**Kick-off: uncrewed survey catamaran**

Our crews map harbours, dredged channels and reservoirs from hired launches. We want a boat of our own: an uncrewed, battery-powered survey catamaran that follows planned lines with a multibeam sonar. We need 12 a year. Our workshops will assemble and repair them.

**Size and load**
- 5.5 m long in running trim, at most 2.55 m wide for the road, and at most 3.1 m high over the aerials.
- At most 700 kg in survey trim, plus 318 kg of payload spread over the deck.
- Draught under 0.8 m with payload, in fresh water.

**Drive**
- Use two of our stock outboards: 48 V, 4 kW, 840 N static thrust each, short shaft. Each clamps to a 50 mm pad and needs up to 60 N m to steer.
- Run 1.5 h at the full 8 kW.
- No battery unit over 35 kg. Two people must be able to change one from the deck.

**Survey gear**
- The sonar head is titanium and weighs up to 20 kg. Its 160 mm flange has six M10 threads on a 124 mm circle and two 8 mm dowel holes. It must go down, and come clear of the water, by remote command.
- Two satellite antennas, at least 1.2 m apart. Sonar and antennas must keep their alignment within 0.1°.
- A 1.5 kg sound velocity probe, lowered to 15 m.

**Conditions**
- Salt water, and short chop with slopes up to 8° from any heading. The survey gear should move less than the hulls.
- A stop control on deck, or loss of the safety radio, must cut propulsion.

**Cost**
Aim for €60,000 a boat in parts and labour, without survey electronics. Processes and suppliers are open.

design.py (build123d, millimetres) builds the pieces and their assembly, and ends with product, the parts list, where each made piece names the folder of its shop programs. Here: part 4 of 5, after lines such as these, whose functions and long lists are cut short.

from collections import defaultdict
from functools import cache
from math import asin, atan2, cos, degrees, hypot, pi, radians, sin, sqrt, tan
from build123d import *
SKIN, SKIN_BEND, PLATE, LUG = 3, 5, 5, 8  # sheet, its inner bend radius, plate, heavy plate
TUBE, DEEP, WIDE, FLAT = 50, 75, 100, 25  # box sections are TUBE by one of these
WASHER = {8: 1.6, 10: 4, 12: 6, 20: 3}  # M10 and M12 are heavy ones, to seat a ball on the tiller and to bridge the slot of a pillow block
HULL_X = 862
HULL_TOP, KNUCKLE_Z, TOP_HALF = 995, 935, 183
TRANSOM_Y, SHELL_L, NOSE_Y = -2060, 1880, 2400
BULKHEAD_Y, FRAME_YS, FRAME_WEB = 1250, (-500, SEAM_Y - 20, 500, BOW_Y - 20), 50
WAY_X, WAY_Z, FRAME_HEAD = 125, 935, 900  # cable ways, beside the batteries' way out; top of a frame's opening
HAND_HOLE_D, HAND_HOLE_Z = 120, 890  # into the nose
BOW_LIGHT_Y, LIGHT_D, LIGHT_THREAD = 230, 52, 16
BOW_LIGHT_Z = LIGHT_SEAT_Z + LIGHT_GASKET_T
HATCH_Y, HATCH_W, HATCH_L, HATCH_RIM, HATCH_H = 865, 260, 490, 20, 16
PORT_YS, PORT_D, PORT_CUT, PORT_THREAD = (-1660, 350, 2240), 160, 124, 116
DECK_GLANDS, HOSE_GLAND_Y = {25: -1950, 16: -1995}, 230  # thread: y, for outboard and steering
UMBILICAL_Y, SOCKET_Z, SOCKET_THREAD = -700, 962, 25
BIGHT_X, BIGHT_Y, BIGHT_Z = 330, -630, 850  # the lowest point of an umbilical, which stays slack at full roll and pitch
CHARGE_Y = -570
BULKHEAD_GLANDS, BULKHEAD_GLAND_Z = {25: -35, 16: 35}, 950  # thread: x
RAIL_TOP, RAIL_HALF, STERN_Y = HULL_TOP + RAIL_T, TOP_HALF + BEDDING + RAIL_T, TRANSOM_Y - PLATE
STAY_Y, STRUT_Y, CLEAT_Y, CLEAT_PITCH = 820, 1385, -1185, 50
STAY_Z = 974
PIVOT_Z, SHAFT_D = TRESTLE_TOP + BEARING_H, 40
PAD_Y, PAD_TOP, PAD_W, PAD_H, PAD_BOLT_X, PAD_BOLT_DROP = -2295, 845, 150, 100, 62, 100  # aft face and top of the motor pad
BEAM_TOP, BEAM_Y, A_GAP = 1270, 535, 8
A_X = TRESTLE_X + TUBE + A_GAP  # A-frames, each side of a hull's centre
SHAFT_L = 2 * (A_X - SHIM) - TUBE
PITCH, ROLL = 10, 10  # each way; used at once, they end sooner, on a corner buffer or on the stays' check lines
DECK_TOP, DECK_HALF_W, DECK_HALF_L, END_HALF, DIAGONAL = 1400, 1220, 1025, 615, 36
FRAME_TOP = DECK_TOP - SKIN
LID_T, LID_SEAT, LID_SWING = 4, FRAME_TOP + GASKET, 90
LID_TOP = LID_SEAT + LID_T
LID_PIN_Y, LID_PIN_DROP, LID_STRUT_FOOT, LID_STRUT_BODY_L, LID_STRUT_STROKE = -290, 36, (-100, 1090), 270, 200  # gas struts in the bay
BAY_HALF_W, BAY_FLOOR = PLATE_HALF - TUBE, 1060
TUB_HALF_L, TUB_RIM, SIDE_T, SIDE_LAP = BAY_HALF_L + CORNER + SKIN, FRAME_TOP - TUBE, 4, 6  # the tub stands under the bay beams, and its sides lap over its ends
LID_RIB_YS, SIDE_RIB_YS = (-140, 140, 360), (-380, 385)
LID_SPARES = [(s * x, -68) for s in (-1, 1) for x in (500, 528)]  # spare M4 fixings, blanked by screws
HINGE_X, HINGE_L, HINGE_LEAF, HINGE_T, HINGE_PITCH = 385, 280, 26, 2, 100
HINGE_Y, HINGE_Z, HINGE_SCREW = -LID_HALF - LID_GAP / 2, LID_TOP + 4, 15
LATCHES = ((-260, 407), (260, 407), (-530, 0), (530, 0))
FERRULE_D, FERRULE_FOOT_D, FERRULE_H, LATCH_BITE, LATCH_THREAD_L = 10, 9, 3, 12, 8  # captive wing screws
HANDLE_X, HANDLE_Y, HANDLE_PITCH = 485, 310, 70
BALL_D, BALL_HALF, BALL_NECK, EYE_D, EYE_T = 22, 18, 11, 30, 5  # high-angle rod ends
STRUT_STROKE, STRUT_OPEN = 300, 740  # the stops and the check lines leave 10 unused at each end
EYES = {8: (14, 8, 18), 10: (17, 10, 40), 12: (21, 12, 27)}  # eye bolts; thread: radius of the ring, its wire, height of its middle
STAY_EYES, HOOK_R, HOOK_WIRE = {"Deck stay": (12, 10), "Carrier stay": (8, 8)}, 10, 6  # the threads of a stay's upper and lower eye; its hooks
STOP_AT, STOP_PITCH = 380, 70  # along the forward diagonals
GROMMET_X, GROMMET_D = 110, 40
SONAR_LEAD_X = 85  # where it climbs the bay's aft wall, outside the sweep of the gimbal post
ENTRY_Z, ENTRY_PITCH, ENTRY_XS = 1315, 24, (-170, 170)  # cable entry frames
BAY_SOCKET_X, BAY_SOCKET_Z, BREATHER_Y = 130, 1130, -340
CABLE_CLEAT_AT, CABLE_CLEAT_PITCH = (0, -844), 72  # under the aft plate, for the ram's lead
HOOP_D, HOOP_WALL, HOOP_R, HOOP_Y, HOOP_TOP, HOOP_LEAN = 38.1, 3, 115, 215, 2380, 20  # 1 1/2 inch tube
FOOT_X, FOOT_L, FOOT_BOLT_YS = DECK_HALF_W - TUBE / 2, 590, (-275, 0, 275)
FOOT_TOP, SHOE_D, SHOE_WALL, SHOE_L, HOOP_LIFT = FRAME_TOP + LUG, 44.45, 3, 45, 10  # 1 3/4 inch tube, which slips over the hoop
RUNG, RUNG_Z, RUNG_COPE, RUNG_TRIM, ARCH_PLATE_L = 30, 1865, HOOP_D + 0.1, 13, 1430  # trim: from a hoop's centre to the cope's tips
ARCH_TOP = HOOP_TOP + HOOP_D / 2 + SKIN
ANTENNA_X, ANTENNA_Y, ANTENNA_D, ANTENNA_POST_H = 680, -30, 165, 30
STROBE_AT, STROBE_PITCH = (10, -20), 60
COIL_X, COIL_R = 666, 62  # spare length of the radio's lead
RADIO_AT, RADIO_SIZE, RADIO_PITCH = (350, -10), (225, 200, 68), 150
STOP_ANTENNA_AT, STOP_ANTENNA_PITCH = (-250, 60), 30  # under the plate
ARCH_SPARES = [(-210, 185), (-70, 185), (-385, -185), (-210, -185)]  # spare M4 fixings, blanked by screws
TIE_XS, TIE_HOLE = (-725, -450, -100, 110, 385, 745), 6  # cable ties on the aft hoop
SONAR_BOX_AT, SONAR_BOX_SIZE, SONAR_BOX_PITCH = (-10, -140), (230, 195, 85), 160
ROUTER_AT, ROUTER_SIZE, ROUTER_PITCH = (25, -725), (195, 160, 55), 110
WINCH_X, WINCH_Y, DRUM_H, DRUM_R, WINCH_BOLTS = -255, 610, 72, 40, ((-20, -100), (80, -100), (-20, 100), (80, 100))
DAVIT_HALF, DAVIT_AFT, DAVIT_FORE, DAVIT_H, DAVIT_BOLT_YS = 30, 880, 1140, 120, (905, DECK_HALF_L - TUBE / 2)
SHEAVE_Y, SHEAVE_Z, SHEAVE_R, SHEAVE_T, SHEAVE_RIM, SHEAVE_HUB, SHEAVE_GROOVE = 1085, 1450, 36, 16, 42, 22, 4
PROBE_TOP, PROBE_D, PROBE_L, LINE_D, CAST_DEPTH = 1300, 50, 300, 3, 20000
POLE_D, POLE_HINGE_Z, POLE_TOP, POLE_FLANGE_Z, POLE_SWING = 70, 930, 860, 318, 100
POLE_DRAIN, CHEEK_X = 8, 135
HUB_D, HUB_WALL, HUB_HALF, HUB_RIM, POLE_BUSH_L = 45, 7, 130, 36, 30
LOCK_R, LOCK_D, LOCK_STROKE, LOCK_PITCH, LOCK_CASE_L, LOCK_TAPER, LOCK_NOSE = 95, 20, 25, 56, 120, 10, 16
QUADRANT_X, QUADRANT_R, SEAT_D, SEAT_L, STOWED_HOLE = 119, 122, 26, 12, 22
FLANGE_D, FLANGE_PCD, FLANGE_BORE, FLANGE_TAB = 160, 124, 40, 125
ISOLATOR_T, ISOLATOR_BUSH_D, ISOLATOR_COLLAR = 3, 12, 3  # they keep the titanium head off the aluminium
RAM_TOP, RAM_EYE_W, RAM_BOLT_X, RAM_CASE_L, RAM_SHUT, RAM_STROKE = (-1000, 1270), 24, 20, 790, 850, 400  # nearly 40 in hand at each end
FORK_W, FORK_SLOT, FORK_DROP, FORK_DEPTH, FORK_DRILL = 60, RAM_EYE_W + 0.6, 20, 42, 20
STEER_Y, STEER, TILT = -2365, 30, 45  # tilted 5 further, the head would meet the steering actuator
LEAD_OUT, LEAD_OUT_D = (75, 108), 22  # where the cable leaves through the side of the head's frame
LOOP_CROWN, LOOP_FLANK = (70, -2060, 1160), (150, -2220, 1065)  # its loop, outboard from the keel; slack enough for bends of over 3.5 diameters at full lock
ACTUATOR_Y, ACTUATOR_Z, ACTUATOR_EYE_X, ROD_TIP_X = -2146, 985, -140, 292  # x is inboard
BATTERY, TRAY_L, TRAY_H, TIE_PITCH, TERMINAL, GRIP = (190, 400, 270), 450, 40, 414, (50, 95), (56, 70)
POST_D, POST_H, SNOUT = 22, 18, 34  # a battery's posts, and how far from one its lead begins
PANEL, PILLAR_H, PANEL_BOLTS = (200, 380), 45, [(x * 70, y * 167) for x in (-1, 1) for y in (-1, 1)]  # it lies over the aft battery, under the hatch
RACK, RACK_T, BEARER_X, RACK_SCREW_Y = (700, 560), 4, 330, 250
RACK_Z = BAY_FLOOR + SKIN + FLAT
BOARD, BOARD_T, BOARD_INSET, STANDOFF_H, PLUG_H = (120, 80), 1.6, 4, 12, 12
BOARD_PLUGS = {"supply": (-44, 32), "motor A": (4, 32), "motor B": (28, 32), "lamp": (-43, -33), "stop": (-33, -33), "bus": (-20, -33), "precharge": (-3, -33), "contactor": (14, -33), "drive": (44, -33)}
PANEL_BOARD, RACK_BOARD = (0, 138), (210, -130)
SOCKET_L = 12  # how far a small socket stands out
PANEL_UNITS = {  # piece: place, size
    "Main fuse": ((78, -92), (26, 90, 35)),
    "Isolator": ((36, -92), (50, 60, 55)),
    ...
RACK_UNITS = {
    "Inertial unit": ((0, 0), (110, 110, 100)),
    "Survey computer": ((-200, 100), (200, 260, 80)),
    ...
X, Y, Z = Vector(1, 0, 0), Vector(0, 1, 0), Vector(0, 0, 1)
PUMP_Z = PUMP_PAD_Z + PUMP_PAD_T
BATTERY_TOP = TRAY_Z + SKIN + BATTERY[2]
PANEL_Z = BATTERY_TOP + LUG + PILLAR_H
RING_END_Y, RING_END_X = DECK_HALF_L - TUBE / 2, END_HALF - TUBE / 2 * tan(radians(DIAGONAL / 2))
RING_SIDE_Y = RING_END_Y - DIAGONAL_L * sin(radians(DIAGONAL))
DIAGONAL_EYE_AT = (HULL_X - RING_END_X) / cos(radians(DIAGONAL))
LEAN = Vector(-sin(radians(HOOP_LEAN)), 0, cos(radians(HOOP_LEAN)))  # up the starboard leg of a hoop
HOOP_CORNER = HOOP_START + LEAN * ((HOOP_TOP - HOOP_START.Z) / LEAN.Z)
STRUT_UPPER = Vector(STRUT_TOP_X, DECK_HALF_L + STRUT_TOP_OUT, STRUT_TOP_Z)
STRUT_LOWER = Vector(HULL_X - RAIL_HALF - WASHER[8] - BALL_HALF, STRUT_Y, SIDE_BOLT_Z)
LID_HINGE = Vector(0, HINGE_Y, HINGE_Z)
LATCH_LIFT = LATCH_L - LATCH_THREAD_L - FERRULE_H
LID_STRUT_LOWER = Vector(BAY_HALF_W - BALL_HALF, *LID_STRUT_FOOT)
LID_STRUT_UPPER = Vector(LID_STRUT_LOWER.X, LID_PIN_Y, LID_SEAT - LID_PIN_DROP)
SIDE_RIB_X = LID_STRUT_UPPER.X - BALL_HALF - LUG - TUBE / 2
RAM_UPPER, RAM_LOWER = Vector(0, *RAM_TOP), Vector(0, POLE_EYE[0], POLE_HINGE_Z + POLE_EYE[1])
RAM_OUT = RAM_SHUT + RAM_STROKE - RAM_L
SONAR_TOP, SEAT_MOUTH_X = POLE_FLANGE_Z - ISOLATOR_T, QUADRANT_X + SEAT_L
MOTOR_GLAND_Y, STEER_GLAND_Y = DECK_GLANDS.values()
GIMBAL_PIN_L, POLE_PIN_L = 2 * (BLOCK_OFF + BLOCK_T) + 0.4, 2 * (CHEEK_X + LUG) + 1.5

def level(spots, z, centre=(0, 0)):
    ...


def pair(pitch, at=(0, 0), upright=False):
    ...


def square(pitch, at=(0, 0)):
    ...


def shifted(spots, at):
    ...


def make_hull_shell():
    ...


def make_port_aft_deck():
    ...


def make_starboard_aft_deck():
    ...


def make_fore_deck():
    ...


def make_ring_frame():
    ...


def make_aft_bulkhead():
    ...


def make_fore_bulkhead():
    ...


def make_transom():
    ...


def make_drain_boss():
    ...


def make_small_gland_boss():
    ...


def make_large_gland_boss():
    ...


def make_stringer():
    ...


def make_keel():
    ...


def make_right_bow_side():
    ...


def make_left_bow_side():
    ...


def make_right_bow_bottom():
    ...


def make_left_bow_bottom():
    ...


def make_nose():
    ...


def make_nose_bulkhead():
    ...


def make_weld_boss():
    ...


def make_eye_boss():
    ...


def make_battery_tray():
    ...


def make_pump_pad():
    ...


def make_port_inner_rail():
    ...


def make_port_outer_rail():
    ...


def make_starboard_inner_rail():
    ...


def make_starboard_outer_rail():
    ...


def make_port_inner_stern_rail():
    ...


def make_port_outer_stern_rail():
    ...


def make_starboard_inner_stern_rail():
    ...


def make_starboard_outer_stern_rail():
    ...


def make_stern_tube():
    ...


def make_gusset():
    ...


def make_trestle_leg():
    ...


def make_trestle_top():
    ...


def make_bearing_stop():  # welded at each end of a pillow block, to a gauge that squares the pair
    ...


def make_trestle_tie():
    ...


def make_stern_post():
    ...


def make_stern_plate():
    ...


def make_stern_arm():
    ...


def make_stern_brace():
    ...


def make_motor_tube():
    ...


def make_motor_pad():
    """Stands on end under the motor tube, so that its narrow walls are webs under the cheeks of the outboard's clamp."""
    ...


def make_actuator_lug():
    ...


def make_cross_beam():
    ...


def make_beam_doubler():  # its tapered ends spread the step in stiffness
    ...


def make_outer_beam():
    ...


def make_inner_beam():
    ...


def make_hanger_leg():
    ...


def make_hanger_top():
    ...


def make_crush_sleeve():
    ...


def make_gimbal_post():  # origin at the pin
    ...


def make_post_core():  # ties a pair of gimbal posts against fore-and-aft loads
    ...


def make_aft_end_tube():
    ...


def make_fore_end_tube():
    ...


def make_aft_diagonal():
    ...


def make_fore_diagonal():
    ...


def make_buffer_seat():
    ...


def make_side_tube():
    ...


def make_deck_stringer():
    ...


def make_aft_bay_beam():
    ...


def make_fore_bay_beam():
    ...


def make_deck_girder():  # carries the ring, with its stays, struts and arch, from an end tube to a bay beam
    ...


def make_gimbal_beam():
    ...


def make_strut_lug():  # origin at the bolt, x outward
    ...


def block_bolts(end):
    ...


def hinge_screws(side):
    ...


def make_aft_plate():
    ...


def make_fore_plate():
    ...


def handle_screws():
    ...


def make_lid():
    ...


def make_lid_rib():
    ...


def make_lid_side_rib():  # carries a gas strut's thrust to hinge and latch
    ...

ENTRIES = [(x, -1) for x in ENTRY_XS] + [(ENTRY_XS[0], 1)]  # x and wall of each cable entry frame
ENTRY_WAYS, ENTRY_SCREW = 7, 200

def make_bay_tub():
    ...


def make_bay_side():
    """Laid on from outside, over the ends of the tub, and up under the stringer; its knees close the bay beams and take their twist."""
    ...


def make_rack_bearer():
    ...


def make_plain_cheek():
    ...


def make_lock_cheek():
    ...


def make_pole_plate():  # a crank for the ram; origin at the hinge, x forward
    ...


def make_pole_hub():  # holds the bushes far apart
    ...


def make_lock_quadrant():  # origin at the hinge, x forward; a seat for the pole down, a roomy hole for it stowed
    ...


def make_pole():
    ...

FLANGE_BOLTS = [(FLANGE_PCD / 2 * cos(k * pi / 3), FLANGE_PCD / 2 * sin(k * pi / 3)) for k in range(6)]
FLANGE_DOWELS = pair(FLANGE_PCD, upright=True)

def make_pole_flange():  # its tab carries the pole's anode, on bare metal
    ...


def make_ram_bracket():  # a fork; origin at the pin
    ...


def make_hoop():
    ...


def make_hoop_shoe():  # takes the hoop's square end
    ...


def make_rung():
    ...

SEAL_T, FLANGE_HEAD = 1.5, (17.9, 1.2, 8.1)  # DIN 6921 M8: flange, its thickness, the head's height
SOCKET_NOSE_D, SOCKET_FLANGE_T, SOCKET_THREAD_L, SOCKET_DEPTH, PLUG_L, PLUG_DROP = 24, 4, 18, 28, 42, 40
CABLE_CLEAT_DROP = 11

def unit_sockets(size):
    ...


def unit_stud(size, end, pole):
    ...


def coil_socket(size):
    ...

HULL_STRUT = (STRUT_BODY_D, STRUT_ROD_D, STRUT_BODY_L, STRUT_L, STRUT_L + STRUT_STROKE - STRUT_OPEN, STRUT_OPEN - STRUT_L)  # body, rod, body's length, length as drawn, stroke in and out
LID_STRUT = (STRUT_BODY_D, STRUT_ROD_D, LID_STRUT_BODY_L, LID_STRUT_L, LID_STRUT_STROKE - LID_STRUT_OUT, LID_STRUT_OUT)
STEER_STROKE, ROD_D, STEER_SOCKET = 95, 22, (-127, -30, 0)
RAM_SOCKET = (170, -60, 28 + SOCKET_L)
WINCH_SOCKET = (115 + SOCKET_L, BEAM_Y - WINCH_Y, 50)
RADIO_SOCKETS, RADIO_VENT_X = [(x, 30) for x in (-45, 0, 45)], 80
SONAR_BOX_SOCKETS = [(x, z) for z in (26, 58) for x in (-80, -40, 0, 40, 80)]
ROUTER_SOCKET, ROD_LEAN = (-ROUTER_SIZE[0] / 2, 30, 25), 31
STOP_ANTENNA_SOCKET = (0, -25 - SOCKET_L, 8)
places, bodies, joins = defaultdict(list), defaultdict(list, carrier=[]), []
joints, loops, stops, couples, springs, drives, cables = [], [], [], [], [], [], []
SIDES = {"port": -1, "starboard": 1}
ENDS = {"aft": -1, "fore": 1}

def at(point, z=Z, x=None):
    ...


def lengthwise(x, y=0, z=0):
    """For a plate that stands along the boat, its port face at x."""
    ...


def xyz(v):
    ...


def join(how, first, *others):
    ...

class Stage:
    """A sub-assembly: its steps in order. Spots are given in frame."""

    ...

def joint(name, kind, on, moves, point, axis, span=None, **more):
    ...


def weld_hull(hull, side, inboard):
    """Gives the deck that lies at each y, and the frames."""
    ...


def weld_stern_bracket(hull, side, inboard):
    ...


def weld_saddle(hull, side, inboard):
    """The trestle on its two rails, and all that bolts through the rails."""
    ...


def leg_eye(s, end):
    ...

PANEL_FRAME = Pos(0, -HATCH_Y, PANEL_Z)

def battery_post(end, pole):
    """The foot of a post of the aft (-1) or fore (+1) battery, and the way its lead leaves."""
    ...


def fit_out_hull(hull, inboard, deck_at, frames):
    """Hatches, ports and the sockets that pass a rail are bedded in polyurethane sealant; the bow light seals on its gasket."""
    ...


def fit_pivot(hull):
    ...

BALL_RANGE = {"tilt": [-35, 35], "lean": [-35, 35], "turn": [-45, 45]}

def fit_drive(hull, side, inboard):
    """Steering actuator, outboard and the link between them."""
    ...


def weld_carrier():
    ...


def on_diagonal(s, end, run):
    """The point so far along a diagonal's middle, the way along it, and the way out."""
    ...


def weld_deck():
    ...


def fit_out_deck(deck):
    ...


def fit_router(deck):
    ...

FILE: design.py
def fit_winch(deck):
    centre = Vector(WINCH_X, WINCH_Y, DECK_TOP + DRUM_H)
    case, drum = deck.copy("Winch case", Pos(WINCH_X, WINCH_Y, DECK_TOP)), deck.copy("Winch drum", at(centre, X), "winch drum")
    deck.step([case, drum], Z * 100)
    deck.fit("Bolt M8x16", level(WINCH_BOLTS, FRAME_TOP, (WINCH_X, WINCH_Y)), -Z)
    davit = deck.sub("davit", frame=Pos(WINCH_X, DAVIT_AFT, DECK_TOP))
    hood = davit.put("Davit", Location())
    side = davit.put("Davit side", lengthwise(-DAVIT_HALF), X * -50, weld=[hood])
    davit.put("Davit foot", Location(), Z * -50, weld=[hood, side])
    deck.take(davit, Z * 100)
    deck.fit("Bolt M8x12", [(WINCH_X, DAVIT_BOLT_YS[0], FRAME_TOP)], -Z)
    for piece in ("Long spacer", "Bolt M8x90"):
        deck.fit(piece, [(WINCH_X, DAVIT_BOLT_YS[1], FRAME_TOP - DEEP)], -Z, 120)
    axle = Vector(WINCH_X, SHEAVE_Y, SHEAVE_Z)
    deck.put("Sheave", at(axle, X), Y * 150, body="sheave")
    deck.bolt("Pin bolt M10x80", "Lock nut M10", [axle - X * DAVIT_HALF], -X, 2 * DAVIT_HALF)
    drop = Vector(WINCH_X, SHEAVE_Y + SHEAVE_R + LINE_D / 2, DECK_TOP + LUG / 2)
    pay_out = round(radians(DRUM_R + LINE_D / 2), 3)  # a degree of the drum
    joint("winch", "hinge", "deck", "winch drum", centre, -X)
    joint("sheave", "hinge", "deck", "sheave", axle, -X)
    joint("probe", "cord", "deck", "probe", drop, -Z, [0, CAST_DEPTH])
    couples.append({"follows": "probe", "drive": "winch", "ratio": pay_out, "drum": drum})
    drives.append({"joint": "winch", "by": [case, drum], "rated": 4, "peak": 8, "speed": 400, "brake": True})  # no brake, the worm locks itself
    over = [("deck", centre + Z * (DRUM_R + LINE_D / 2), Y), *[("deck", axle + (Z * cos(a) + Y * sin(a)) * (SHEAVE_R + LINE_D / 2), Y * cos(a) - Z * sin(a)) for a in (0, pi / 4, pi / 2)]]
    line = over + [("deck", drop, -Z), ("probe", Vector(drop.X, drop.Y, PROBE_TOP), -Z)]
    cables.append({"d": LINE_D, "finish": BLUE, "through": [[body, xyz(p), xyz(way)] for body, p, way in line]})
    return Vector(drop.X, drop.Y, PROBE_TOP)


def gas_strut(stage, name, piece, sizes, low, high, on, to, balls):
    """The copies of a strut from low, on one body, to high, on another; balls: their piece and the axis of each."""
    (_, _, length, _, inward, outward), (ball, low_axis, high_axis), way = sizes, balls, (high - low).normalized()
    across = (X - way * X.dot(way)).normalized()
    joint(f"{name} ball", "ball", on, name, low, way, BALL_RANGE)
    joint(name, "slide", name, f"{name} rod", low + way * length, way, [round(-inward, 2), round(outward, 2)])
    loops.append({"type": "ball", "between": [f"{name} rod", to], "at": xyz(high), "axis": xyz(X)})
    return [stage.copy(piece, at(low, across, way), name), stage.copy(f"{piece} rod", at(high, across, -way), f"{name} rod"),
            stage.copy(ball, at(low, low_axis), on), stage.copy(ball, at(high, high_axis), to)]


def fit_lid(deck):
    gasket = deck.put("Lid gasket", Pos(0, 0, FRAME_TOP))
    join("glue", gasket, "Aft bay beam-1", "Fore bay beam-1")
    lid, mirrored = deck.sub("lid", "lid"), lambda p, s: Vector(s * p.X, p.Y, p.Z)
    plate = lid.put("Lid", Pos(0, 0, LID_SEAT))
    sides = {s: lid.put("Lid side rib", at((s * SIDE_RIB_X, SIDE_RIB_YS[0], LID_SEAT - FLAT / 2), Z, Y), Z * -50, weld=[plate]) for s in (-1, 1)}
    for y in LID_RIB_YS:
        lid.put("Lid rib", Pos(TUBE / 2 - SIDE_RIB_X, y, LID_SEAT - FLAT / 2), Z * -50, weld=[plate, *sides.values()])
    lugs = {s: mirrored(LID_STRUT_UPPER - X * (BALL_HALF + LUG), s) for s in (-1, 1)}
    for s, point in lugs.items():
        lid.put("Strut lug", at(point, s * X, -Z), Z * -50, weld=[sides[s]])
    undone = {}
    for k, (x, y) in enumerate(LATCHES, 1):
        name, undone[f"latch {k}"] = f"latch {k}", 360 * LATCH_LIFT
        ferrule, top = lid.copy("Latch ferrule", Pos(x, y, LID_TOP)), (x, y, LID_TOP + FERRULE_H)
        lid.step([ferrule, lid.copy("Lid latch", at(top, Z, Y if y else X), name)], Z * 60)
        join("press", ferrule, plate)
        joint(name, "screw", "deck", name, top, Z, [0, undone[name]], pitch=1, comes_out=True)  # off its thread, it rides with the lid in its ferrule
    lid.fit("Screw M4x6", level(LID_SPARES, LID_TOP), Z)
    lid.put("Sonar interface", Pos(*SONAR_BOX_AT, LID_TOP))
    lid.fit("Lid handle", level(pair(2 * HANDLE_X, (0, HANDLE_Y)), LID_TOP), Z)
    for piece, z in (("Sealing washer M6", LID_SEAT), ("Screw M6x16", LID_SEAT - SEAL_T)):
        lid.fit(piece, level(square(SONAR_BOX_PITCH, SONAR_BOX_AT) + handle_screws(), z), -Z)
    for side, s in SIDES.items():
        strut = gas_strut(lid, f"{side} lid strut", "Lid strut", LID_STRUT, mirrored(LID_STRUT_LOWER, s), mirrored(LID_STRUT_UPPER, s), "deck", "lid", ("Lid strut ball", s * X, -s * X))
        lid.step(strut, X * s * 100)
        lid.fit("Bolt M8x20", [lugs[s]], -s * X)
    deck.take(lid, Z * 300)
    for s in (-1, 1):
        for piece, x in (("Sealing washer M8", BAY_HALF_W + SIDE_T), ("Bolt M8x20", BAY_HALF_W + SIDE_T + SEAL_T)):
            deck.fit(piece, [(s * x, *LID_STRUT_FOOT)], s * X)
    for x, _ in pair(2 * HINGE_X):
        spot = Pos(x, HINGE_Y, HINGE_Z)
        deck.step([deck.copy("Deck hinge leaf", spot), deck.copy("Lid hinge leaf", spot, "lid")], Z * 50)
    deck.fit("Screw M4x16", level(hinge_screws(-1), DECK_TOP + HINGE_T), Z)
    deck.fit("Screw M4x6", level(hinge_screws(1), LID_TOP + HINGE_T), Z, body="lid")
    joint("lid", "hinge", "deck", "lid", LID_HINGE, X, [0, LID_SWING], after=undone, holds_by="hand")  # lifted by hand; above 8 the gas struts hold it up
    stops.append({"joint": "lid", "at": LID_SWING, "between": strut[1::-1]})


def fit_arch(deck):
    arch = deck.sub("arch")
    shoes, hoops, rungs = defaultdict(list), [], []
    lean = lambda s: Vector(s * LEAN.X, 0, LEAN.Z)
    for e in (-1, 1):
        hoops.append(arch.put("Hoop", Pos(0, e * HOOP_Y, 0), Y * 100, weld=rungs))
        for s in (-1, 1):
            shoes[s].append(arch.put("Hoop shoe", at((s * FOOT_X, e * HOOP_Y, FOOT_TOP), -s * Y, lean(s)), lean(s) * -80, weld=hoops[-1:]))
            if e < 0:
                spot = Vector(s * FOOT_X, RUNG_TRIM - HOOP_Y, FOOT_TOP) + lean(s) * ((RUNG_Z - FOOT_TOP) / LEAN.Z)
                rungs.append(arch.put("Rung", at(spot, lean(s), Y), Y * 100, weld=hoops))
    for s in (-1, 1):
        arch.put("Arch foot", Pos(s * FOOT_X, 0, FRAME_TOP), Z * -50, weld=shoes[s])
    arch.put("Arch plate", Pos(0, 0, ARCH_TOP - SKIN), weld=hoops)
    antennas = pair(2 * ANTENNA_X, (0, ANTENNA_Y))
    arch.fit("Antenna post", level(antennas, ARCH_TOP), Z)
    arch.fit("Bolt M8x16", level(antennas, ARCH_TOP - SKIN), -Z)
    arch.fit("Satellite antenna", level(antennas, ARCH_TOP + ANTENNA_POST_H), Z, x=X)
    arch.put("Strobe", Pos(*STROBE_AT, ARCH_TOP))
    arch.put("Radio", Pos(*RADIO_AT, ARCH_TOP))
    arch.fit("Screw M4x6", level(ARCH_SPARES, ARCH_TOP), Z)
    arch.fit("Screw M6x12", level(pair(STROBE_PITCH, STROBE_AT) + square(RADIO_PITCH, RADIO_AT), ARCH_TOP - SKIN), -Z)
    arch.fit("Stop antenna", level([STOP_ANTENNA_AT], ARCH_TOP - SKIN), -Z, x=-X)
    arch.fit("Screw M6x12", level(pair(STOP_ANTENNA_PITCH, STOP_ANTENNA_AT), ARCH_TOP), Z)
    deck.take(arch, Z * 400)
    feet = [(s * FOOT_X, y) for s in (-1, 1) for y in FOOT_BOLT_YS]
    deck.fit("Long spacer", level(feet, FRAME_TOP - DEEP), -Z, 90)
    deck.bolt("Bolt M8x100", "Lock nut M8", level(feet, FOOT_TOP), Z, LUG + DEEP)
    ties = [deck.copy("Cable tie", Pos(x, -HOOP_Y, HOOP_TOP)) for x in TIE_XS]
    deck.steps.append({"put": ties, "in_place": "tied"})
    join("tie", hoops[0], *ties)


def cap_pin(stage, centre, axis, length):
    """A washer and a bolt on each end of a pin."""
    for s in (-1, 1):
        stage.fit("Pin washer", [centre + axis * (s * length / 2)], s * axis, 30)
        stage.fit("Bolt M8x20", [centre + axis * (s * (length / 2 + 3))], s * axis, 40)


def fit_pole(deck, cheeks):
    pole, hinge = deck.sub("pole", "pole"), Vector(0, 0, POLE_HINGE_Z)
    hub = pole.put("Pole hub", Pos(hinge - X * HUB_HALF))  # the plates are threaded on it and closed on the pole before any is welded
    plates = [pole.put("Pole plate", lengthwise(s * (POLE_D + LUG) / 2 - LUG / 2, 0, POLE_HINGE_Z), X * s * HUB_HALF, weld=[hub]) for s in (-1, 1)]
    tube = pole.put("Pole", at((0, 0, POLE_FLANGE_Z + LUG), X, Z), Y * 100, weld=plates)
    flange = pole.put("Pole flange", Pos(0, 0, POLE_FLANGE_Z), Z * -50, weld=[tube])
    quadrant = pole.put("Lock quadrant", lengthwise(QUADRANT_X, 0, POLE_HINGE_Z), X * 50, weld=[hub])
    join("press", pole.put("Lock seat", at((QUADRANT_X, LOCK_R, POLE_HINGE_Z), X), X * 30), quadrant)
    for s in (-1, 1):
        join("press", pole.put("Pole bush", at(hinge + X * s * HUB_HALF, -s * X), X * s * 50), hub)
    sonar = pole.sub("sonar")
    head = sonar.put("Sonar head", Pos(0, 0, SONAR_TOP))
    for dowel in sonar.fit("Dowel", level(FLANGE_DOWELS, SONAR_TOP - 12), Z):
        join("press", dowel, head)
    sonar.put("Isolating gasket", Pos(0, 0, SONAR_TOP))
    pole.take(sonar, Z * -100)
    top = POLE_FLANGE_Z + LUG
    for x, y in FLANGE_BOLTS:
        for piece, z in (("Insulating bush", top), ("Bolt M10x30", top + ISOLATOR_COLLAR)):
            pole.put(piece, Pos(x, y, z), Z * 40, Vector(x, y) * 4)
    pole.put("Anode", Pos(0, -FLANGE_TAB, top))
    pole.put("Bolt M8x16", Pos(0, -FLANGE_TAB, top + 8))
    deck.take(pole, Z * -300)
    for s in (-1, 1):
        deck.put("Pole shim", at(hinge + X * s * CHEEK_X, -s * X), Z * -100)
    deck.put("Pole pin", at(hinge - X * POLE_PIN_L / 2, X), X * -320)
    cap_pin(deck, hinge, X, POLE_PIN_L)
    seat = lengthwise(CHEEK_X + LUG, LOCK_R, POLE_HINGE_Z)
    lock = [deck.copy("Pole lock", seat), deck.copy("Lock piston", seat, "lock piston")]
    deck.step(lock, X * 60)
    deck.fit("Cap screw M6x14", [seat.position + Vector(6, 0, z) for z, _ in pair(LOCK_PITCH)], X, 150)
    joint("pole", "hinge", "deck", "pole", hinge, X, [0, POLE_SWING], after={"pole lock": LOCK_STROKE})
    joint("pole lock", "slide", "deck", "lock piston", seat.position, X, [0, LOCK_STROKE])
    drives.append({"joint": "pole lock", "by": lock, "rated": 150, "peak": 200, "speed": 15, "brake": True})  # no brake, the screw locks itself
    return flange


def fit_ram(boat):
    way = (RAM_LOWER - RAM_UPPER).normalized()
    ram = [boat.copy("Pole actuator", at(RAM_UPPER, X, way), "ram"), boat.copy("Pole actuator rod", at(RAM_LOWER, X, -way), "ram rod")]
    boat.step(ram, Vector(0, -1, -1.5) * 200)
    boat.step([boat.copy("Ram spacer", at(RAM_LOWER + X * s * (POLE_D / 2), -s * X), "pole") for s in (-1, 1)], Y * -100)
    for piece, eye, half, body in (("Pin bolt M12x80", RAM_UPPER, FORK_W / 2, "deck"), ("Pin bolt M12x110", RAM_LOWER, POLE_D / 2 + LUG, "pole")):
        boat.fit(piece, [eye + X * half], X, 130, body=body)
        boat.fit("Lock nut M12", [eye - X * half], -X, 40, body=body)
    joint("ram swing", "hinge", "deck", "ram", RAM_UPPER, X, [-6, 2])
    joint("ram", "slide", "ram", "ram rod", RAM_UPPER + way * RAM_CASE_L, -way, [round(-RAM_OUT, 1), round(RAM_STROKE - RAM_OUT, 1)], after={"pole lock": LOCK_STROKE})
    loops.append({"between": ["ram rod", "pole"], "at": xyz(RAM_LOWER), "axis": xyz(X)})
    drives.append({"joint": "pole", "by": ram, "rated": 390, "peak": 450, "speed": 2, "brake": True})  # 3 kN on an arm of 132, with the pole stowed; no brake, the screw locks itself


def fit_strut(boat, side, end):
    s, e, name = SIDES[side], ENDS[end], f"{side} {end} strut"
    low, high = (Vector(s * p.X, e * p.Y, p.Z) for p in (STRUT_LOWER, STRUT_UPPER))
    boat.fit("Washer M8", [low + X * s * (BALL_HALF + WASHER[8])], -s * X, body=f"{side} hull")  # seats for the balls' narrow necks
    boat.fit("Washer M8", [high - X * s * (BALL_HALF + WASHER[8])], s * X, body="deck")
    boat.step(gas_strut(boat, name, "Gas strut", HULL_STRUT, low, high, f"{side} hull", "deck", ("Gas strut ball", X, X)), Vector(0, e, 1) * 150)
    boat.fit("Bolt M8x60", [low - X * s * BALL_HALF], -s * X, 80, body=f"{side} hull")
    boat.fit("Bolt M8x60", [high + X * s * BALL_HALF], s * X, 80, body="deck")
    boat.fit("Lock nut M8", [high - X * s * (BALL_HALF + WASHER[8] + LUG)], -s * X, 30, body="deck")


def stay_eyes(kind, s, e):
    """The middles of a stay's two eyes, with x from its hull's centreline."""
    upper, lower = (EYES[d][2] for d in STAY_EYES[kind])
    if kind == "Deck stay":
        return Vector(0, on_diagonal(1, e, DIAGONAL_EYE_AT)[0].Y, FRAME_TOP - DEEP - upper), Vector(s * (RAIL_HALF + lower), e * STAY_Y, STAY_Z)
    return Vector(0, e * BEAM_Y, BEAM_TOP - DEEP - upper), leg_eye(s, e) - X * s * lower


def stay_ends(kind, s, e):
    """Where a stay bears on its two eyes, which both stand across the boat."""
    (upper, lower), (upper_r, lower_r) = stay_eyes(kind, s, e), (EYES[d][0] for d in STAY_EYES[kind])
    toward = Vector(lower.X - upper.X, 0, lower.Z - upper.Z).normalized()
    return upper + toward * upper_r, lower - toward * lower_r


def stay_length(kind):
    upper, lower = stay_ends(kind, 1, 1)
    return (lower - upper).length


def fit_stays(boat, side):
    """The stays centre the deck with 300 N m a degree in roll and 400 in pitch; the deck stays' check lines take up a snatch of 1.5 kN in 15, before a gas strut tops out."""
    for kind, body in (("Deck stay", "deck"), ("Carrier stay", "carrier")):
        for e in (-1, 1):
            for s in (-1, 1):
                upper, lower = (p + X * SIDES[side] * HULL_X for p in stay_ends(kind, s, e))
                way = (lower - upper).normalized()
                name = boat.copy(kind, at(upper, way, Y - way * Y.dot(way)), body)
                boat.steps.append({"put": [name], "in_place": "opened"})  # the hooks have sprung gates, drawn as closed rings
                springs.append({"copy": name, "from": [body, xyz(upper)], "to": [f"{side} hull", xyz(lower)]})

def build_boat():
    boat = Stage("boat", "carrier")
    carrier, pads, buffers = weld_carrier()
    boat.take(carrier, Z * 100)
    for side, s in SIDES.items():
        hull = Stage(side, f"{side} hull", Pos(s * HULL_X, 0, 0))
        deck_at, frames = weld_hull(hull, side, -s)
        weld_stern_bracket(hull, side, -s)
        legs = weld_saddle(hull, side, -s)
        fit_out_hull(hull, -s, deck_at, frames)
        fit_pivot(hull)
        joint(f"{side} pitch", "hinge", "carrier", hull.body, (s * HULL_X, 0, PIVOT_Z), X, [-PITCH, PITCH], holds_by="load")
        stops.extend({"joint": f"{side} pitch", "at": e * PITCH, "between": [legs[0][e > 0], buffers[s, e][0]]} for e in (-1, 1))
        fit_drive(hull, side, -s)
        boat.take(hull, Z * -600)
        for way in (-X, X):
            boat.put("Shim", at(Vector(s * HULL_X, 0, PIVOT_Z) + way * (SHAFT_L / 2), way), Z * 100)
            boat.fit("Washer M20", [Vector(s * HULL_X, 0, PIVOT_Z) + way * (A_X + TUBE / 2)], way)
            boat.fit("Shoulder screw", [Vector(s * HULL_X, 0, PIVOT_Z) + way * (A_X + TUBE / 2 + WASHER[20])], way, 110)

    deck = Stage("platform", "deck")
    frame, girders, cheeks = weld_deck()
    deck.take(frame, Z * 100)
    joint("roll", "hinge", "carrier", "deck", (0, 0, PIVOT_Z), Y, [-ROLL, ROLL], holds_by="load")
    stops.extend({"joint": "roll", "at": s * ROLL, "between": [girders[s], pads[s]]} for s in (-1, 1))
    fit_out_deck(deck)
    probe = fit_winch(deck)
    flange = fit_pole(deck, cheeks)
    boat.take(deck, Z * 1400)
    for e in (-1, 1):
        centre = Vector(0, e * BEAM_Y, PIVOT_Z)
        boat.put("Gimbal pin", at(centre - Y * GIMBAL_PIN_L / 2, Y), Y * -e * 180)
        cap_pin(boat, centre, Y, GIMBAL_PIN_L)
        boat.fit("Lock nut M8", level(block_bolts(e), FRAME_TOP - TUBE), -Z, 30, body="deck")  # the blocks are tightened once they are on their pin
    boat.body = "deck"
    fit_router(boat)
    fit_ram(boat)
    for side in SIDES:
        for end in ENDS:
            fit_strut(boat, side, end)
        fit_stays(boat, side)
        s = SIDES[side]
        boat.fit("Umbilical plug", [(s * (HULL_X - RAIL_HALF - SOCKET_FLANGE_T), UMBILICAL_Y, SOCKET_Z)], -s * X, body=f"{side} hull")
        boat.fit("Umbilical elbow", [(s * BAY_SOCKET_X, -TUB_HALF_L - SOCKET_FLANGE_T, BAY_SOCKET_Z)], -Y, 20, -Z)
    fit_lid(boat)
    fit_arch(boat)
    boat.put("Profiler probe", Pos(probe), Z * -100, body="probe")
    return boat, flange


# ---- Cables
def run(body, d, *corners, frame=Location(), bend=8):
    """Points and directions of a cable that is tied along straight runs; its corners have a radius of up to bend diameters."""
    points = [(frame * Pos(Vector(c))).position for c in corners]
    legs = [b - a for a, b in zip(points, points[1:])]
    room = [leg.length * (0.96 if k in (0, len(legs) - 1) else 0.49) for k, leg in enumerate(legs)]
    way = [(points[0], legs[0])]
    for k, corner in enumerate(points[1:-1]):
        before, after = legs[k].normalized(), legs[k + 1].normalized()
        half = radians(before.get_angle(after) / 2)
        reach = min(bend * d * tan(half), room[k], room[k + 1])
        crown = corner + (after - before).normalized() * (reach * tan(half / 2))
        way += [(corner - before * reach, before), *[(crown, before + after)] * (half > 0.4), (corner + after * reach, after)]
    return [[body, xyz(p), xyz(v.normalized())] for p, v in way + [(points[-1], legs[-1])]]


def cable(d, *runs, finish=None):
    """Between two runs the cable hangs slack."""
    cables.append({"d": d, "finish": finish or LEAD, "through": [point for part in runs for point in part]})


def tie(body, point, way, frame=Location()):
    return [[body, xyz((frame * Pos(Vector(point))).position), xyz(Vector(way).normalized())]]


def raised(point, z):
    return Vector(point.X, point.Y, z)


def plug(frame, board_at, name):
    return (frame * Pos(*shifted([BOARD_PLUGS[name]], board_at)[0], STANDOFF_H + BOARD_T + PLUG_H)).position


def on_panel(unit, spot):
    """The top of a terminal of a unit on the power panel."""
    place, size = PANEL_UNITS[unit]
    return (PANEL_FRAME * Pos(*shifted([spot], place)[0], PLATE + size[2] + 8)).position


def stud(unit, end, pole=0):
    """A unit's fore (+1) or aft (-1) terminal; where there are two, pole tells them apart."""
    return on_panel(unit, unit_stud(PANEL_UNITS[unit][1], end, pole))


def socket(unit, k):
    spot, size = RACK_UNITS[unit]
    return Vector(*shifted(unit_sockets(size), spot)[k], RACK_Z + RACK_T + size[2] + 8)


def entry(frame, k):
    x, end = ENTRIES[frame]
    return Vector(x + (k - ENTRY_WAYS // 2) * ENTRY_PITCH, end * TUB_HALF_L, ENTRY_Z)


def wire_hull(side, s):
    body, frame, inboard = f"{side} hull", Pos(s * HULL_X, 0, 0), -s
    way = lambda d, *corners: run(body, d, *corners, frame=frame, bend=3.6)
    lead = lambda d, *corners, finish=None: cable(d, way(d, *corners), finish=finish)
    top = PANEL_Z + PLATE
    over = lambda point, h: raised(point, top + h)  # so high above the panel
    strap = lambda d, a, b, h, finish=None: lead(d, a, over(a, h), over(b, h), b, finish=finish)
    aft_y, fore_y = -HATCH_Y - PANEL[1] / 2 - 40, -HATCH_Y + PANEL[1] / 2 + 35  # clear of the cover's ends
    board = {name: plug(PANEL_FRAME, PANEL_BOARD, name) for name in BOARD_PLUGS}

    def post(end, pole):
        foot, out = battery_post(end, pole)
        return foot + Z * POST_H + out * SNOUT

    def forward(x, y):
        """Through the frames' grommets, from the first one to y."""
        return [(x, FRAME_YS[0] - 50, WAY_Z), (x, y, WAY_Z)]

    fuse, bus, low, beyond = stud("Main fuse", -1), stud("Negative bus", 1), BATTERY_TOP + POST_H, FRAME_YS[2] + 50
    lead(12, post(-1, 1), (TERMINAL[0], aft_y - 50, low), (TERMINAL[0], aft_y - 50, top + 92), over(fuse, 92), fuse, finish=RED)
    lead(12, post(-1, -1), (-TERMINAL[0], fore_y - 20, low), *forward(7 - WAY_X, beyond), (TERMINAL[0], beyond + 120, low), post(1, 1))
    lead(12, post(1, -1), (-TERMINAL[0], beyond + 110, low), *forward(-7 - WAY_X, beyond)[::-1], (-64, fore_y, top + 92), over(bus, 92), bus)
    strap(7.5, stud("Main fuse", 1), stud("Isolator", -1), 96, RED)
    strap(7.5, stud("Isolator", 1), stud("Contactor", 1), 100, RED)
    gland, minus, contactor = Vector(BULKHEAD_GLANDS[25], 20 - BULKHEAD_Y, BULKHEAD_GLAND_Z), stud("Negative bus", -1), stud("Contactor", -1)
    red, black, signal = gland + X * 4, gland - X * 4, gland + Z * 6.5  # the cores of the outboard's cable leave their sheath here
    lead(7.5, contactor, over(contactor, 100), (contactor.X, aft_y, top + 100), red + Y * 50, red, finish=RED)
    lead(7.5, minus, over(minus, 80), (-60, aft_y, top + 80), black + Y * 50, black)
    lead(3, board["drive"], over(board["drive"], 86), (6, -HATCH_Y, top + 86), (6, aft_y, top + 86), signal + Y * 50, signal)
    for unit, name, h in (("Contactor", "contactor", 92), ("Precharge unit", "precharge", 56)):
        strap(4, board[name], on_panel(unit, coil_socket(PANEL_UNITS[unit][1])), h)
    strap(3, stud("Contactor", 1), stud("Precharge unit", -1), 90, RED)
    strap(3, stud("Precharge unit", 1), contactor, 100, RED)

    converter = lambda end, pole: stud("Hull converter", end, pole)  # 48 V aft, 24 V forward
    strap(4, stud("Isolator", 1), converter(-1, 1), 80, RED)
    strap(4, bus, converter(-1, -1), 60)
    for pole, finish in ((1, RED), (-1, None)):
        strap(3, converter(1, pole), board["supply"] - X * 2 * pole, 56, finish)
    strap(6, stud("Main fuse", 1), stud("Feed fuses", -1, 1), 68, RED)
    strap(6, bus, stud("Feed fuses", -1, -1), 86)

    start, end = stud("Feed fuses", 1, 1), Vector(s * (RAIL_HALF - SOCKET_DEPTH), CHARGE_Y, SOCKET_Z)
    lead(10, start, over(start, 80), (start.X - 6, fore_y - 20, top + 80), (start.X - 6, CHARGE_Y, SOCKET_Z), end)
    start, pump = stud("Feed fuses", 1, -1), Vector(0, PORT_YS[1], PUMP_Z + 102 + SOCKET_L)
    lead(6, start, over(start, 66), (start.X, fore_y, top + 66), *forward(WAY_X - 9, 100), (50, pump.Y - 60, 700), raised(pump, 700), pump)
    start, light = board["lamp"], Vector(0, NOSE_Y + PLATE + BOW_LIGHT_Y, BOW_LIGHT_Z - 14)
    lead(6, start, over(start, 74), (start.X, fore_y, top + 74), *forward(WAY_X, FRAME_YS[-1] + 100), (0, PORT_YS[-1], HAND_HOLE_Z), raised(light, HAND_HOLE_Z), light)
    outlet = Vector(0, PORT_YS[1] - 52, PUMP_Z + 26)
    lead(19, outlet, (0, HOSE_GLAND_Y, outlet.Z), (0, HOSE_GLAND_Y, 1115), (0, 0, 1020), (0, -150, 1012), (s * 215, -150, 1012), finish=GREY)

    stern = way(17, gland, (gland.X, -1500, gland.Z), (0, -1750, 900), (0, MOTOR_GLAND_Y, 900), (0, MOTOR_GLAND_Y, HULL_TOP + 25))
    head = Vector(s * 42, STEER_Y + LEAD_OUT[0], PAD_TOP + LEAD_OUT[1])  # it loops over the actuator and enters from the side, so that tilting leaves it clear
    crown, flank = (Vector(s * out, y, z) for out, y, z in (LOOP_CROWN, LOOP_FLANK))
    cable(17, stern, tie(body, crown, (s * 0.7, -1, 0), frame), tie(body, flank, (0, -1, -1), frame), tie(f"{side} leg", head, -s * X, frame))
    start, x = board["motor A"], BULKHEAD_GLANDS[16]
    end = Vector(inboard * STEER_SOCKET[0], ACTUATOR_Y + STEER_SOCKET[1], ACTUATOR_Z)
    lead(6, start, over(start, 78), (start.X + 3, aft_y, top + 78), (x, 70 - BULKHEAD_Y, BULKHEAD_GLAND_Z), (x, -1900, BULKHEAD_GLAND_Z), (0, STEER_GLAND_Y, 925), (0, STEER_GLAND_Y, 1050),
         raised(end + X * s * 45, 1035), end + X * s * 45, end)

    back = Vector(inboard * (RAIL_HALF - SOCKET_DEPTH), UMBILICAL_Y, SOCKET_Z)
    for start, h, pin, finish in ((converter(1, 1), 62, Z * 5, RED), (converter(1, -1), 62, Z * -5, None), (board["bus"], 50, Y * 5, GREY)):
        turn = back + pin - X * inboard * 40
        lead(4, start, over(start, h), (start.X, fore_y, top + h), (turn.X, fore_y, top + h), turn, back + pin, finish=finish)
    x, reach = s * BAY_SOCKET_X, SOCKET_FLANGE_T + PLUG_L
    bight = tie(body, (s * BIGHT_X, BIGHT_Y, BIGHT_Z), (inboard, 0.5, 0))
    cable(15, tie(body, (inboard * (RAIL_HALF + reach), UMBILICAL_Y, SOCKET_Z), inboard * X, frame), bight, tie("deck", (x, 12 - TUB_HALF_L - reach, BAY_SOCKET_Z - PLUG_DROP), Z))
    back, k = Vector(x, SOCKET_DEPTH - TUB_HALF_L, BAY_SOCKET_Z), 0 if s < 0 else -1
    for d, end, pin, z in ((7, socket("Fuse block", k), X * 5, 1245), (4, socket("Bus junction", k), X * -5, 1280)):
        cable(d, run("deck", d, back + pin, back + pin + Y * 40, raised(back + pin + Y * 40, z), raised(end, z), end, bend=3.6))


def wire_deck():
    lead = lambda d, *corners, finish=None: cable(d, run("deck", d, *corners), finish=finish)
    board = {name: plug(Pos(0, 0, RACK_Z), RACK_BOARD, name) for name in BOARD_PLUGS}
    hub, fuses, twelve, relay, inertial = (lambda k, unit=unit: socket(unit, k) for unit in ("Network switch", "Fuse block", "Deck converter", "Stop relay", "Inertial unit"))
    computer, pilot, junction = (lambda k, unit=unit: socket(unit, k) for unit in ("Survey computer", "Autopilot", "Bus junction"))
    links = (
        (fuses(1), twelve(4), 1175), (fuses(2), relay(3), 1185), (fuses(7), board["supply"], 1175), (fuses(5), junction(3), 1220),
        (twelve(0), computer(1), 1215), (twelve(1), inertial(0), 1235), (twelve(2), hub(0), 1275), (twelve(3), pilot(1), 1260),
        (relay(2), board["stop"], 1205), (junction(4), board["bus"], 1180), (pilot(2), junction(2), 1165), (pilot(3), hub(5), 1170), (computer(8), hub(1), 1245), (inertial(4), hub(2), 1230),
    )
    for a, b, z in links:
        lead(4, a, raised(a, z), raised(b, z), b)

    def leaving(start, way_out):
        """From a socket in the bay out through an entry frame."""
        inside = way_out - Y * (60 if way_out.Y > 0 else -60)
        return [start, raised(start, ENTRY_Z), inside]

    def to_arch(s, way_out, k):
        """From an entry frame along the ring, and up the aft hoop's leg and top; k counts the cables side by side."""
        z, y = FRAME_TOP - TUBE - 6 - 7 * k, -HOOP_Y - SHOE_D / 2 - 4
        side = lambda v: Vector(s * v.X, y, v.Z) + Vector(s * LEAN.Z, 0, -LEAN.X) * (4 - 7 * k)
        inner_x, bend_y = FOOT_X - TUBE / 2 - 10, 13 - RING_SIDE_Y  # clear of the arch foot's edge, which overhangs the ring
        return [(way_out.X, -700, ENTRY_Z), (way_out.X, 40 - RING_END_Y, z), (s * (RING_END_X - 12), 34 - RING_END_Y, z), (s * inner_x, bend_y + 4, z), (s * inner_x, y, z),
                (s * inner_x, y, 1480), side(HOOP_CORNER - LEAN * 60), Vector(s * (HOOP_CORNER.X - 60), y, HOOP_TOP + 4 - 7 * k)]

    over, top_y = ARCH_TOP + 8, -HOOP_Y - SHOE_D / 2 - 4
    for s, way_out, start in ((-1, entry(0, 0), inertial(1)), (1, entry(1, 6), inertial(3))):
        end = Vector(s * ANTENNA_X + 48, ANTENNA_Y, ARCH_TOP + ANTENNA_POST_H + 12)
        lead(5, *leaving(start, way_out), *to_arch(s, way_out, 0), (end.X, top_y, HOOP_TOP + 4), (end.X, top_y, over + 22), raised(end, over + 6), end)
    end = Vector(STROBE_AT[0], STROBE_AT[1] - 56, ARCH_TOP + 10)
    lead(5, *leaving(fuses(3), entry(0, 1)), *to_arch(-1, entry(0, 1), 1), (end.X, top_y, HOOP_TOP - 3), (end.X, top_y, end.Z + 14), end + Y * -40, end)
    end, under = Vector(*STOP_ANTENNA_AT, ARCH_TOP - SKIN) + Vector(0, STOP_ANTENNA_SOCKET[1], -STOP_ANTENNA_SOCKET[2]), HOOP_TOP - HOOP_D / 2 - 4
    lead(5, *leaving(relay(4), entry(0, 2)), *to_arch(-1, entry(0, 2), 2), (end.X - 90, top_y, HOOP_TOP - 10), (end.X - 40, top_y, under), (end.X, 45 - HOOP_Y, under), end - Y * 50, end)
    end = Vector(RADIO_AT[0] + RADIO_SOCKETS[-1][0], RADIO_AT[1] - RADIO_SIZE[1] / 2 - 14, ARCH_TOP + RADIO_SOCKETS[-1][1])
    coil = [Vector(COIL_X + x * COIL_R, top_y - 8 - 2 * k, HOOP_TOP - COIL_R + z * COIL_R) for k, (x, z) in enumerate([(-1, 1), (-1, -1), (1, -1), (1, 1)] * 3)]
    lead(6, *leaving(hub(6), entry(1, 5)), *to_arch(1, entry(1, 5), 1), *coil, (end.X + 40, coil[-1].Y, HOOP_TOP), (end.X, top_y, end.Z), end, finish=BLUE)

    def to_deck(way_out, x):
        """From an entry frame up through a grommet."""
        return [(way_out.X, way_out.Y - 50, ENTRY_Z), (x, -BEAM_Y, ENTRY_Z)]

    def box_socket(k):
        x, z = SONAR_BOX_SOCKETS[k]
        return Vector(SONAR_BOX_AT[0] + x, SONAR_BOX_AT[1] - SONAR_BOX_SIZE[1] / 2 - 14, LID_TOP + z)

    def spare(x, y, z, hand):
        """A turn of spare length."""
        return [Vector(x + hand * u * 60, y + v * 60, z + 2.5 * k) for k, (u, v) in enumerate(((0, 1.2), (-1.2, 0), (0, -1.2), (1.2, 0)))]

    def over_hinge(d, on_deck, on_lid):
        """Corners on the deck and on the lid, with a free stretch between them."""
        a, b = Vector(on_deck[-1]), Vector(on_lid[0])
        return run("deck", d, *on_deck, a + (b - a) * 0.3) + run("lid", d, a + (b - a) * 0.7, *on_lid)

    for start, way_out, x, k, turn in ((fuses(4), entry(0, 6), 8 - GROMMET_X, 1, (-215, -585)), (inertial(2), entry(0, 5), -8 - GROMMET_X, 5, (-195, -335)), (hub(3), entry(1, 1), GROMMET_X + 11, 9, (195, -335))):
        end, coil = box_socket(k), spare(*turn, 1425, 1 if turn[0] < 0 else -1)
        on_deck, on_lid = ([], coil) if turn[1] > HINGE_Y else (coil, [])
        cable(6, over_hinge(6, [*leaving(start, way_out), *to_deck(way_out, x), (x, -BEAM_Y, 1490), *on_deck], [*on_lid, end - Y * 45, end]))
    end = Vector(*ROUTER_AT, DECK_TOP) + Vector(ROUTER_SOCKET) - X * 14
    lead(6, *leaving(hub(4), entry(0, 4)), *to_deck(entry(0, 4), -GROMMET_X)[:1], (-GROMMET_X, -BEAM_Y - 10, ENTRY_Z), (-GROMMET_X, -BEAM_Y - 10, 1470), (end.X - 110, -620, 1450), end - X * 90, end)

    end, x, below = box_socket(3), GROMMET_X - 8, BAY_FLOOR - 12  # the sonar's lead stays outside the bay, and its plugs pass the grommet
    up = run("pole", 11, (0, 0, SONAR_TOP + 20), (0, 0, POLE_TOP - 200), (0, 22, POLE_TOP - 100), (0, 22, POLE_TOP)) + tie("pole", (0, 45, POLE_HINGE_Z), Z)  # before the hub, so that stowing slackens it
    across = [(0, -200, below - 20), (20, -300, below), (SONAR_LEAD_X, -TUB_HALF_L - 40, below), (SONAR_LEAD_X, -TUB_HALF_L - 40, ENTRY_Z - 35), (x, -BEAM_Y, ENTRY_Z + 5), (x, -BEAM_Y, 1510)]
    cable(11, up, over_hinge(11, across, [end - Y * 90, end]))

    way_out, along = entry(1, 2), (RAM_LOWER - RAM_UPPER).normalized()
    motor, cleat = (at(RAM_UPPER, X, along) * Pos(RAM_SOCKET)).position, Vector(*CABLE_CLEAT_AT, FRAME_TOP - CABLE_CLEAT_DROP)
    cable(7, run("deck", 7, *leaving(board["motor A"], way_out), (way_out.X, -640, ENTRY_Z), cleat + Y * 80, cleat - Y * 30), tie("deck", cleat + Vector(90, -85, -70), (0.5, 0.3, -1)), tie("ram", motor, -X))
    way_out, end = entry(1, 3), Vector(CHEEK_X + LUG + LOCK_CASE_L + SOCKET_L, LOCK_R, POLE_HINGE_Z)
    lead(6, *leaving(board["motor B"], way_out), way_out - Y * 60, (end.X + 60, way_out.Y - 60, BAY_FLOOR - 15), (end.X + 60, LOCK_R, BAY_FLOOR - 15), end + X * 60, end)

    way_out = entry(2, 6)
    end = Vector(WINCH_X, WINCH_Y, DECK_TOP) + Vector(WINCH_SOCKET)
    lead(6, *leaving(junction(1), way_out), way_out + Y * 60, (8 - GROMMET_X, BEAM_Y, ENTRY_Z), (8 - GROMMET_X, BEAM_Y, end.Z), end)
    for s, way_out, start in ((-1, entry(2, 0), relay(0)), (1, entry(2, 4), relay(1))):
        middle, _, out = on_diagonal(s, 1, STOP_AT)
        end, low = middle + out * (TUBE / 2 + 18) - Z * (26 + SOCKET_L), FRAME_TOP - DEEP - 22
        lead(5, *leaving(start, way_out), (way_out.X, 940, ENTRY_Z), (s * (RING_END_X - 12), 940, low), raised(middle - out * 40, low), raised(end, low), end)


def lay_cables():
    for side, s in SIDES.items():
        wire_hull(side, s)
    wire_deck()


# ---- Materials, finishes and bought units
SHEET, BAR, CASTING, STAINLESS, ACETAL = "aluminium 5052-H32", "aluminium 6061-T6", "aluminium A356", "stainless steel 316", "acetal (POM)"
LEAD, BLUE, RED, GREY = "black rubber", "#3f8fd8 plastic", "red plastic", "grey plastic"
YELLOW, BLACK, ANODISED, STEEL, HATCH = "#f7bd14 paint", "#26282d paint", "aluminium", "stainless steel", "#34363c plastic"
OUTBOARD = "electric outboard 48 V 4 kW, brushless pod motor with planetary gear, short shaft, with tilt latch"
STEERING = "marine steering linear actuator 24 V 3 A, 750 N, 190 stroke, self-locking screw, potentiometer, IP67; keyed rod in two guide bushes, for 250 N and 60 N m across it"
ROD_END = "high-angle rod end M10, stainless"
RAM = f"linear actuator 24 V 3 A, 3 kN, {RAM_STROKE} stroke, {RAM_SHUT} shut, self-locking screw, potentiometer, IP68"
LOCK = "locking piston actuator 24 V 0.5 A, 25 stroke, tapered nose, current limit and end switches, IP68"
WINCH = "profiling winch 24 V 4 A with worm gear motor, encoder and driver"
ACCESS_HATCH = "access hatch 260 x 490 with seal and two cam latches"
ROUTER = "cellular router and control receiver with two whips, PoE 8 W, IP67"
STRUT = f"marine gas strut damper 22/10, {STRUT_STROKE} stroke, {STRUT_OPEN} open, 200 N, with ball eyes"
LID_STAY = f"stainless gas strut 22/10, {LID_STRUT_STROKE} stroke, 300 N, damped both ways, with tapped ball studs"
CHOCKING = "epoxy resin chocking compound"
LATCH = "captive wing screw M6 with sealed press-in ferrule"


def thread(male, d, pitch, start, end):
    return {"male": male, "d": d, "pitch": pitch, "from": list(start), "to": list(end)}


def tapped(d, pitch, spots, z0, z1):
    return [thread(False, d, pitch, (x, y, z0), (x, y, z1)) for x, y in spots]


SOCKET_THREADS = [thread(True, SOCKET_THREAD, 1.5, (0, 0, 0), (0, 0, -SOCKET_THREAD_L)), thread(True, SOCKET_NOSE_D, 2, (0, 0, SOCKET_FLANGE_T), (0, 0, SOCKET_FLANGE_T + 12))]
COUPLING = thread(False, SOCKET_NOSE_D, 2, (0, 0, 0), (0, 0, 12))


def made(folder, material, finish, *threads):
    return {"folder": folder, "material": material, "finish": finish, **({"threads": list(threads)} if threads else {})}


def bought(name, finish, material, grams, *threads):
    return {"bought": name, "finish": finish, "material": material, "grams": grams, **({"threads": list(threads)} if threads else {})}


def both(name, value):
    return {f"{side} {name}": value for side in SIDES}


def standard(name):
    return {"bought": name, "finish": STEEL, "material": STAINLESS}


if __name__ == "__main__":
    boat, flange = build_boat()
    lay_cables()
    assembly = Compound(children=[
        *[spot * make_hull_shell() for spot in places["Hull shell"]],  # Hull shell
        *[spot * make_port_aft_deck() for spot in places["Port aft deck"]],  # Port aft deck
        *[spot * make_starboard_aft_deck() for spot in places["Starboard aft deck"]],  # Starboard aft deck
        *[spot * make_fore_deck() for spot in places["Fore deck"]],  # Fore deck
        *[spot * make_ring_frame() for spot in places["Ring frame"]],  # Ring frame
        *[spot * make_aft_bulkhead() for spot in places["Aft bulkhead"]],  # Aft bulkhead
        *[spot * make_fore_bulkhead() for spot in places["Fore bulkhead"]],  # Fore bulkhead
        *[spot * make_transom() for spot in places["Transom"]],  # Transom
        *[spot * make_keel() for spot in places["Keel"]],  # Keel
        *[spot * make_right_bow_side() for spot in places["Right bow side"]],  # Right bow side
        *[spot * make_left_bow_side() for spot in places["Left bow side"]],  # Left bow side
        *[spot * make_right_bow_bottom() for spot in places["Right bow bottom"]],  # Right bow bottom
        *[spot * make_left_bow_bottom() for spot in places["Left bow bottom"]],  # Left bow bottom
        *[spot * make_nose_bulkhead() for spot in places["Nose bulkhead"]],  # Nose bulkhead
        *[spot * make_battery_tray() for spot in places["Battery tray"]],  # Battery tray
        *[spot * make_pump_pad() for spot in places["Pump pad"]],  # Pump pad
        *[spot * make_nose() for spot in places["Nose"]],  # Nose
        *[spot * make_stringer() for spot in places["Stringer"]],  # Stringer
        *[spot * make_weld_boss() for spot in places["Weld boss"]],  # Weld boss
        *[spot * make_eye_boss() for spot in places["Eye boss"]],  # Eye boss
        *[spot * make_drain_boss() for spot in places["Drain boss"]],  # Drain boss
        *[spot * make_small_gland_boss() for spot in places["Small gland boss"]],  # Small gland boss
        *[spot * make_large_gland_boss() for spot in places["Large gland boss"]],  # Large gland boss
        *[spot * make_port_inner_rail() for spot in places["Port inner rail"]],  # Port inner rail
        *[spot * make_port_outer_rail() for spot in places["Port outer rail"]],  # Port outer rail
        *[spot * make_starboard_inner_rail() for spot in places["Starboard inner rail"]],  # Starboard inner rail
        *[spot * make_starboard_outer_rail() for spot in places["Starboard outer rail"]],  # Starboard outer rail
        *[spot * make_port_inner_stern_rail() for spot in places["Port inner stern rail"]],  # Port inner stern rail
        *[spot * make_port_outer_stern_rail() for spot in places["Port outer stern rail"]],  # Port outer stern rail
        *[spot * make_starboard_inner_stern_rail() for spot in places["Starboard inner stern rail"]],  # Starboard inner stern rail
        *[spot * make_starboard_outer_stern_rail() for spot in places["Starboard outer stern rail"]],  # Starboard outer stern rail
        *[spot * make_stern_tube() for spot in places["Stern tube"]],  # Stern tube
        *[spot * make_trestle_leg() for spot in places["Trestle leg"]],  # Trestle leg
        *[spot * make_trestle_top() for spot in places["Trestle top"]],  # Trestle top
        *[spot * make_trestle_tie() for spot in places["Trestle tie"]],  # Trestle tie
        *[spot * make_stern_post() for spot in places["Stern post"]],  # Stern post
        *[spot * make_stern_arm() for spot in places["Stern arm"]],  # Stern arm
        *[spot * make_stern_brace() for spot in places["Stern brace"]],  # Stern brace
        *[spot * make_motor_tube() for spot in places["Motor tube"]],  # Motor tube
        *[spot * make_motor_pad() for spot in places["Motor pad"]],  # Motor pad
        *[spot * make_cross_beam() for spot in places["Cross beam"]],  # Cross beam
        *[spot * make_beam_doubler() for spot in places["Beam doubler"]],  # Beam doubler
        *[spot * make_outer_beam() for spot in places["Outer beam"]],  # Outer beam
        *[spot * make_inner_beam() for spot in places["Inner beam"]],  # Inner beam
        *[spot * make_hanger_leg() for spot in places["Hanger leg"]],  # Hanger leg
        *[spot * make_hanger_top() for spot in places["Hanger top"]],  # Hanger top
        *[spot * make_crush_sleeve() for spot in places["Crush sleeve"]],  # Crush sleeve
        *[spot * make_aft_end_tube() for spot in places["Aft end tube"]],  # Aft end tube
        *[spot * make_fore_end_tube() for spot in places["Fore end tube"]],  # Fore end tube
        *[spot * make_aft_diagonal() for spot in places["Aft diagonal"]],  # Aft diagonal
        *[spot * make_fore_diagonal() for spot in places["Fore diagonal"]],  # Fore diagonal
        *[spot * make_buffer_seat() for spot in places["Buffer seat"]],  # Buffer seat
        *[spot * make_side_tube() for spot in places["Side tube"]],  # Side tube
        *[spot * make_post_core() for spot in places["Post core"]],  # Post core
        *[spot * make_ram_bracket() for spot in places["Ram bracket"]],  # Ram bracket
        *[spot * make_deck_stringer() for spot in places["Deck stringer"]],  # Deck stringer
        *[spot * make_deck_girder() for spot in places["Deck girder"]],  # Deck girder
        *[spot * make_aft_bay_beam() for spot in places["Aft bay beam"]],  # Aft bay beam
        *[spot * make_fore_bay_beam() for spot in places["Fore bay beam"]],  # Fore bay beam
        *[spot * make_gimbal_beam() for spot in places["Gimbal beam"]],  # Gimbal beam
        *[spot * make_rack_bearer() for spot in places["Rack bearer"]],  # Rack bearer
        *[spot * make_lid_rib() for spot in places["Lid rib"]],  # Lid rib
        *[spot * make_lid_side_rib() for spot in places["Lid side rib"]],  # Lid side rib
        *[spot * make_pole() for spot in places["Pole"]],  # Pole
        *[spot * make_pole_hub() for spot in places["Pole hub"]],  # Pole hub
        *[spot * make_hoop() for spot in places["Hoop"]],  # Hoop
        *[spot * make_hoop_shoe() for spot in places["Hoop shoe"]],  # Hoop shoe
        *[spot * make_rung() for spot in places["Rung"]],  # Rung
        *[spot * make_gusset() for spot in places["Gusset"]],  # Gusset
        *[spot * make_bearing_stop() for spot in places["Bearing stop"]],  # Bearing stop
        *[spot * make_stern_plate() for spot in places["Stern plate"]],  # Stern plate
        *[spot * make_actuator_lug() for spot in places["Actuator lug"]],  # Actuator lug
        *[spot * make_gimbal_post() for spot in places["Gimbal post"]],  # Gimbal post
        *[spot * make_strut_lug() for spot in places["Strut lug"]],  # Strut lug
        *[spot * make_aft_plate() for spot in places["Aft plate"]],  # Aft plate
        *[spot * make_fore_plate() for spot in places["Fore plate"]],  # Fore plate
        *[spot * make_lid() for spot in places["Lid"]],  # Lid
        *[spot * make_bay_tub() for spot in places["Bay tub"]],  # Bay tub
        *[spot * make_bay_side() for spot in places["Bay side"]],  # Bay side
        *[spot * make_plain_cheek() for spot in places["Plain cheek"]],  # Plain cheek
        *[spot * make_lock_cheek() for spot in places["Lock cheek"]],  # Lock cheek
        *[spot * make_pole_plate() for spot in places["Pole plate"]],  # Pole plate

        *[spot * make_lock_quadrant() for spot in places["Lock quadrant"]],  # Lock quadrant
        *[spot * make_pole_flange() for spot in places["Pole flange"]],  # Pole flange
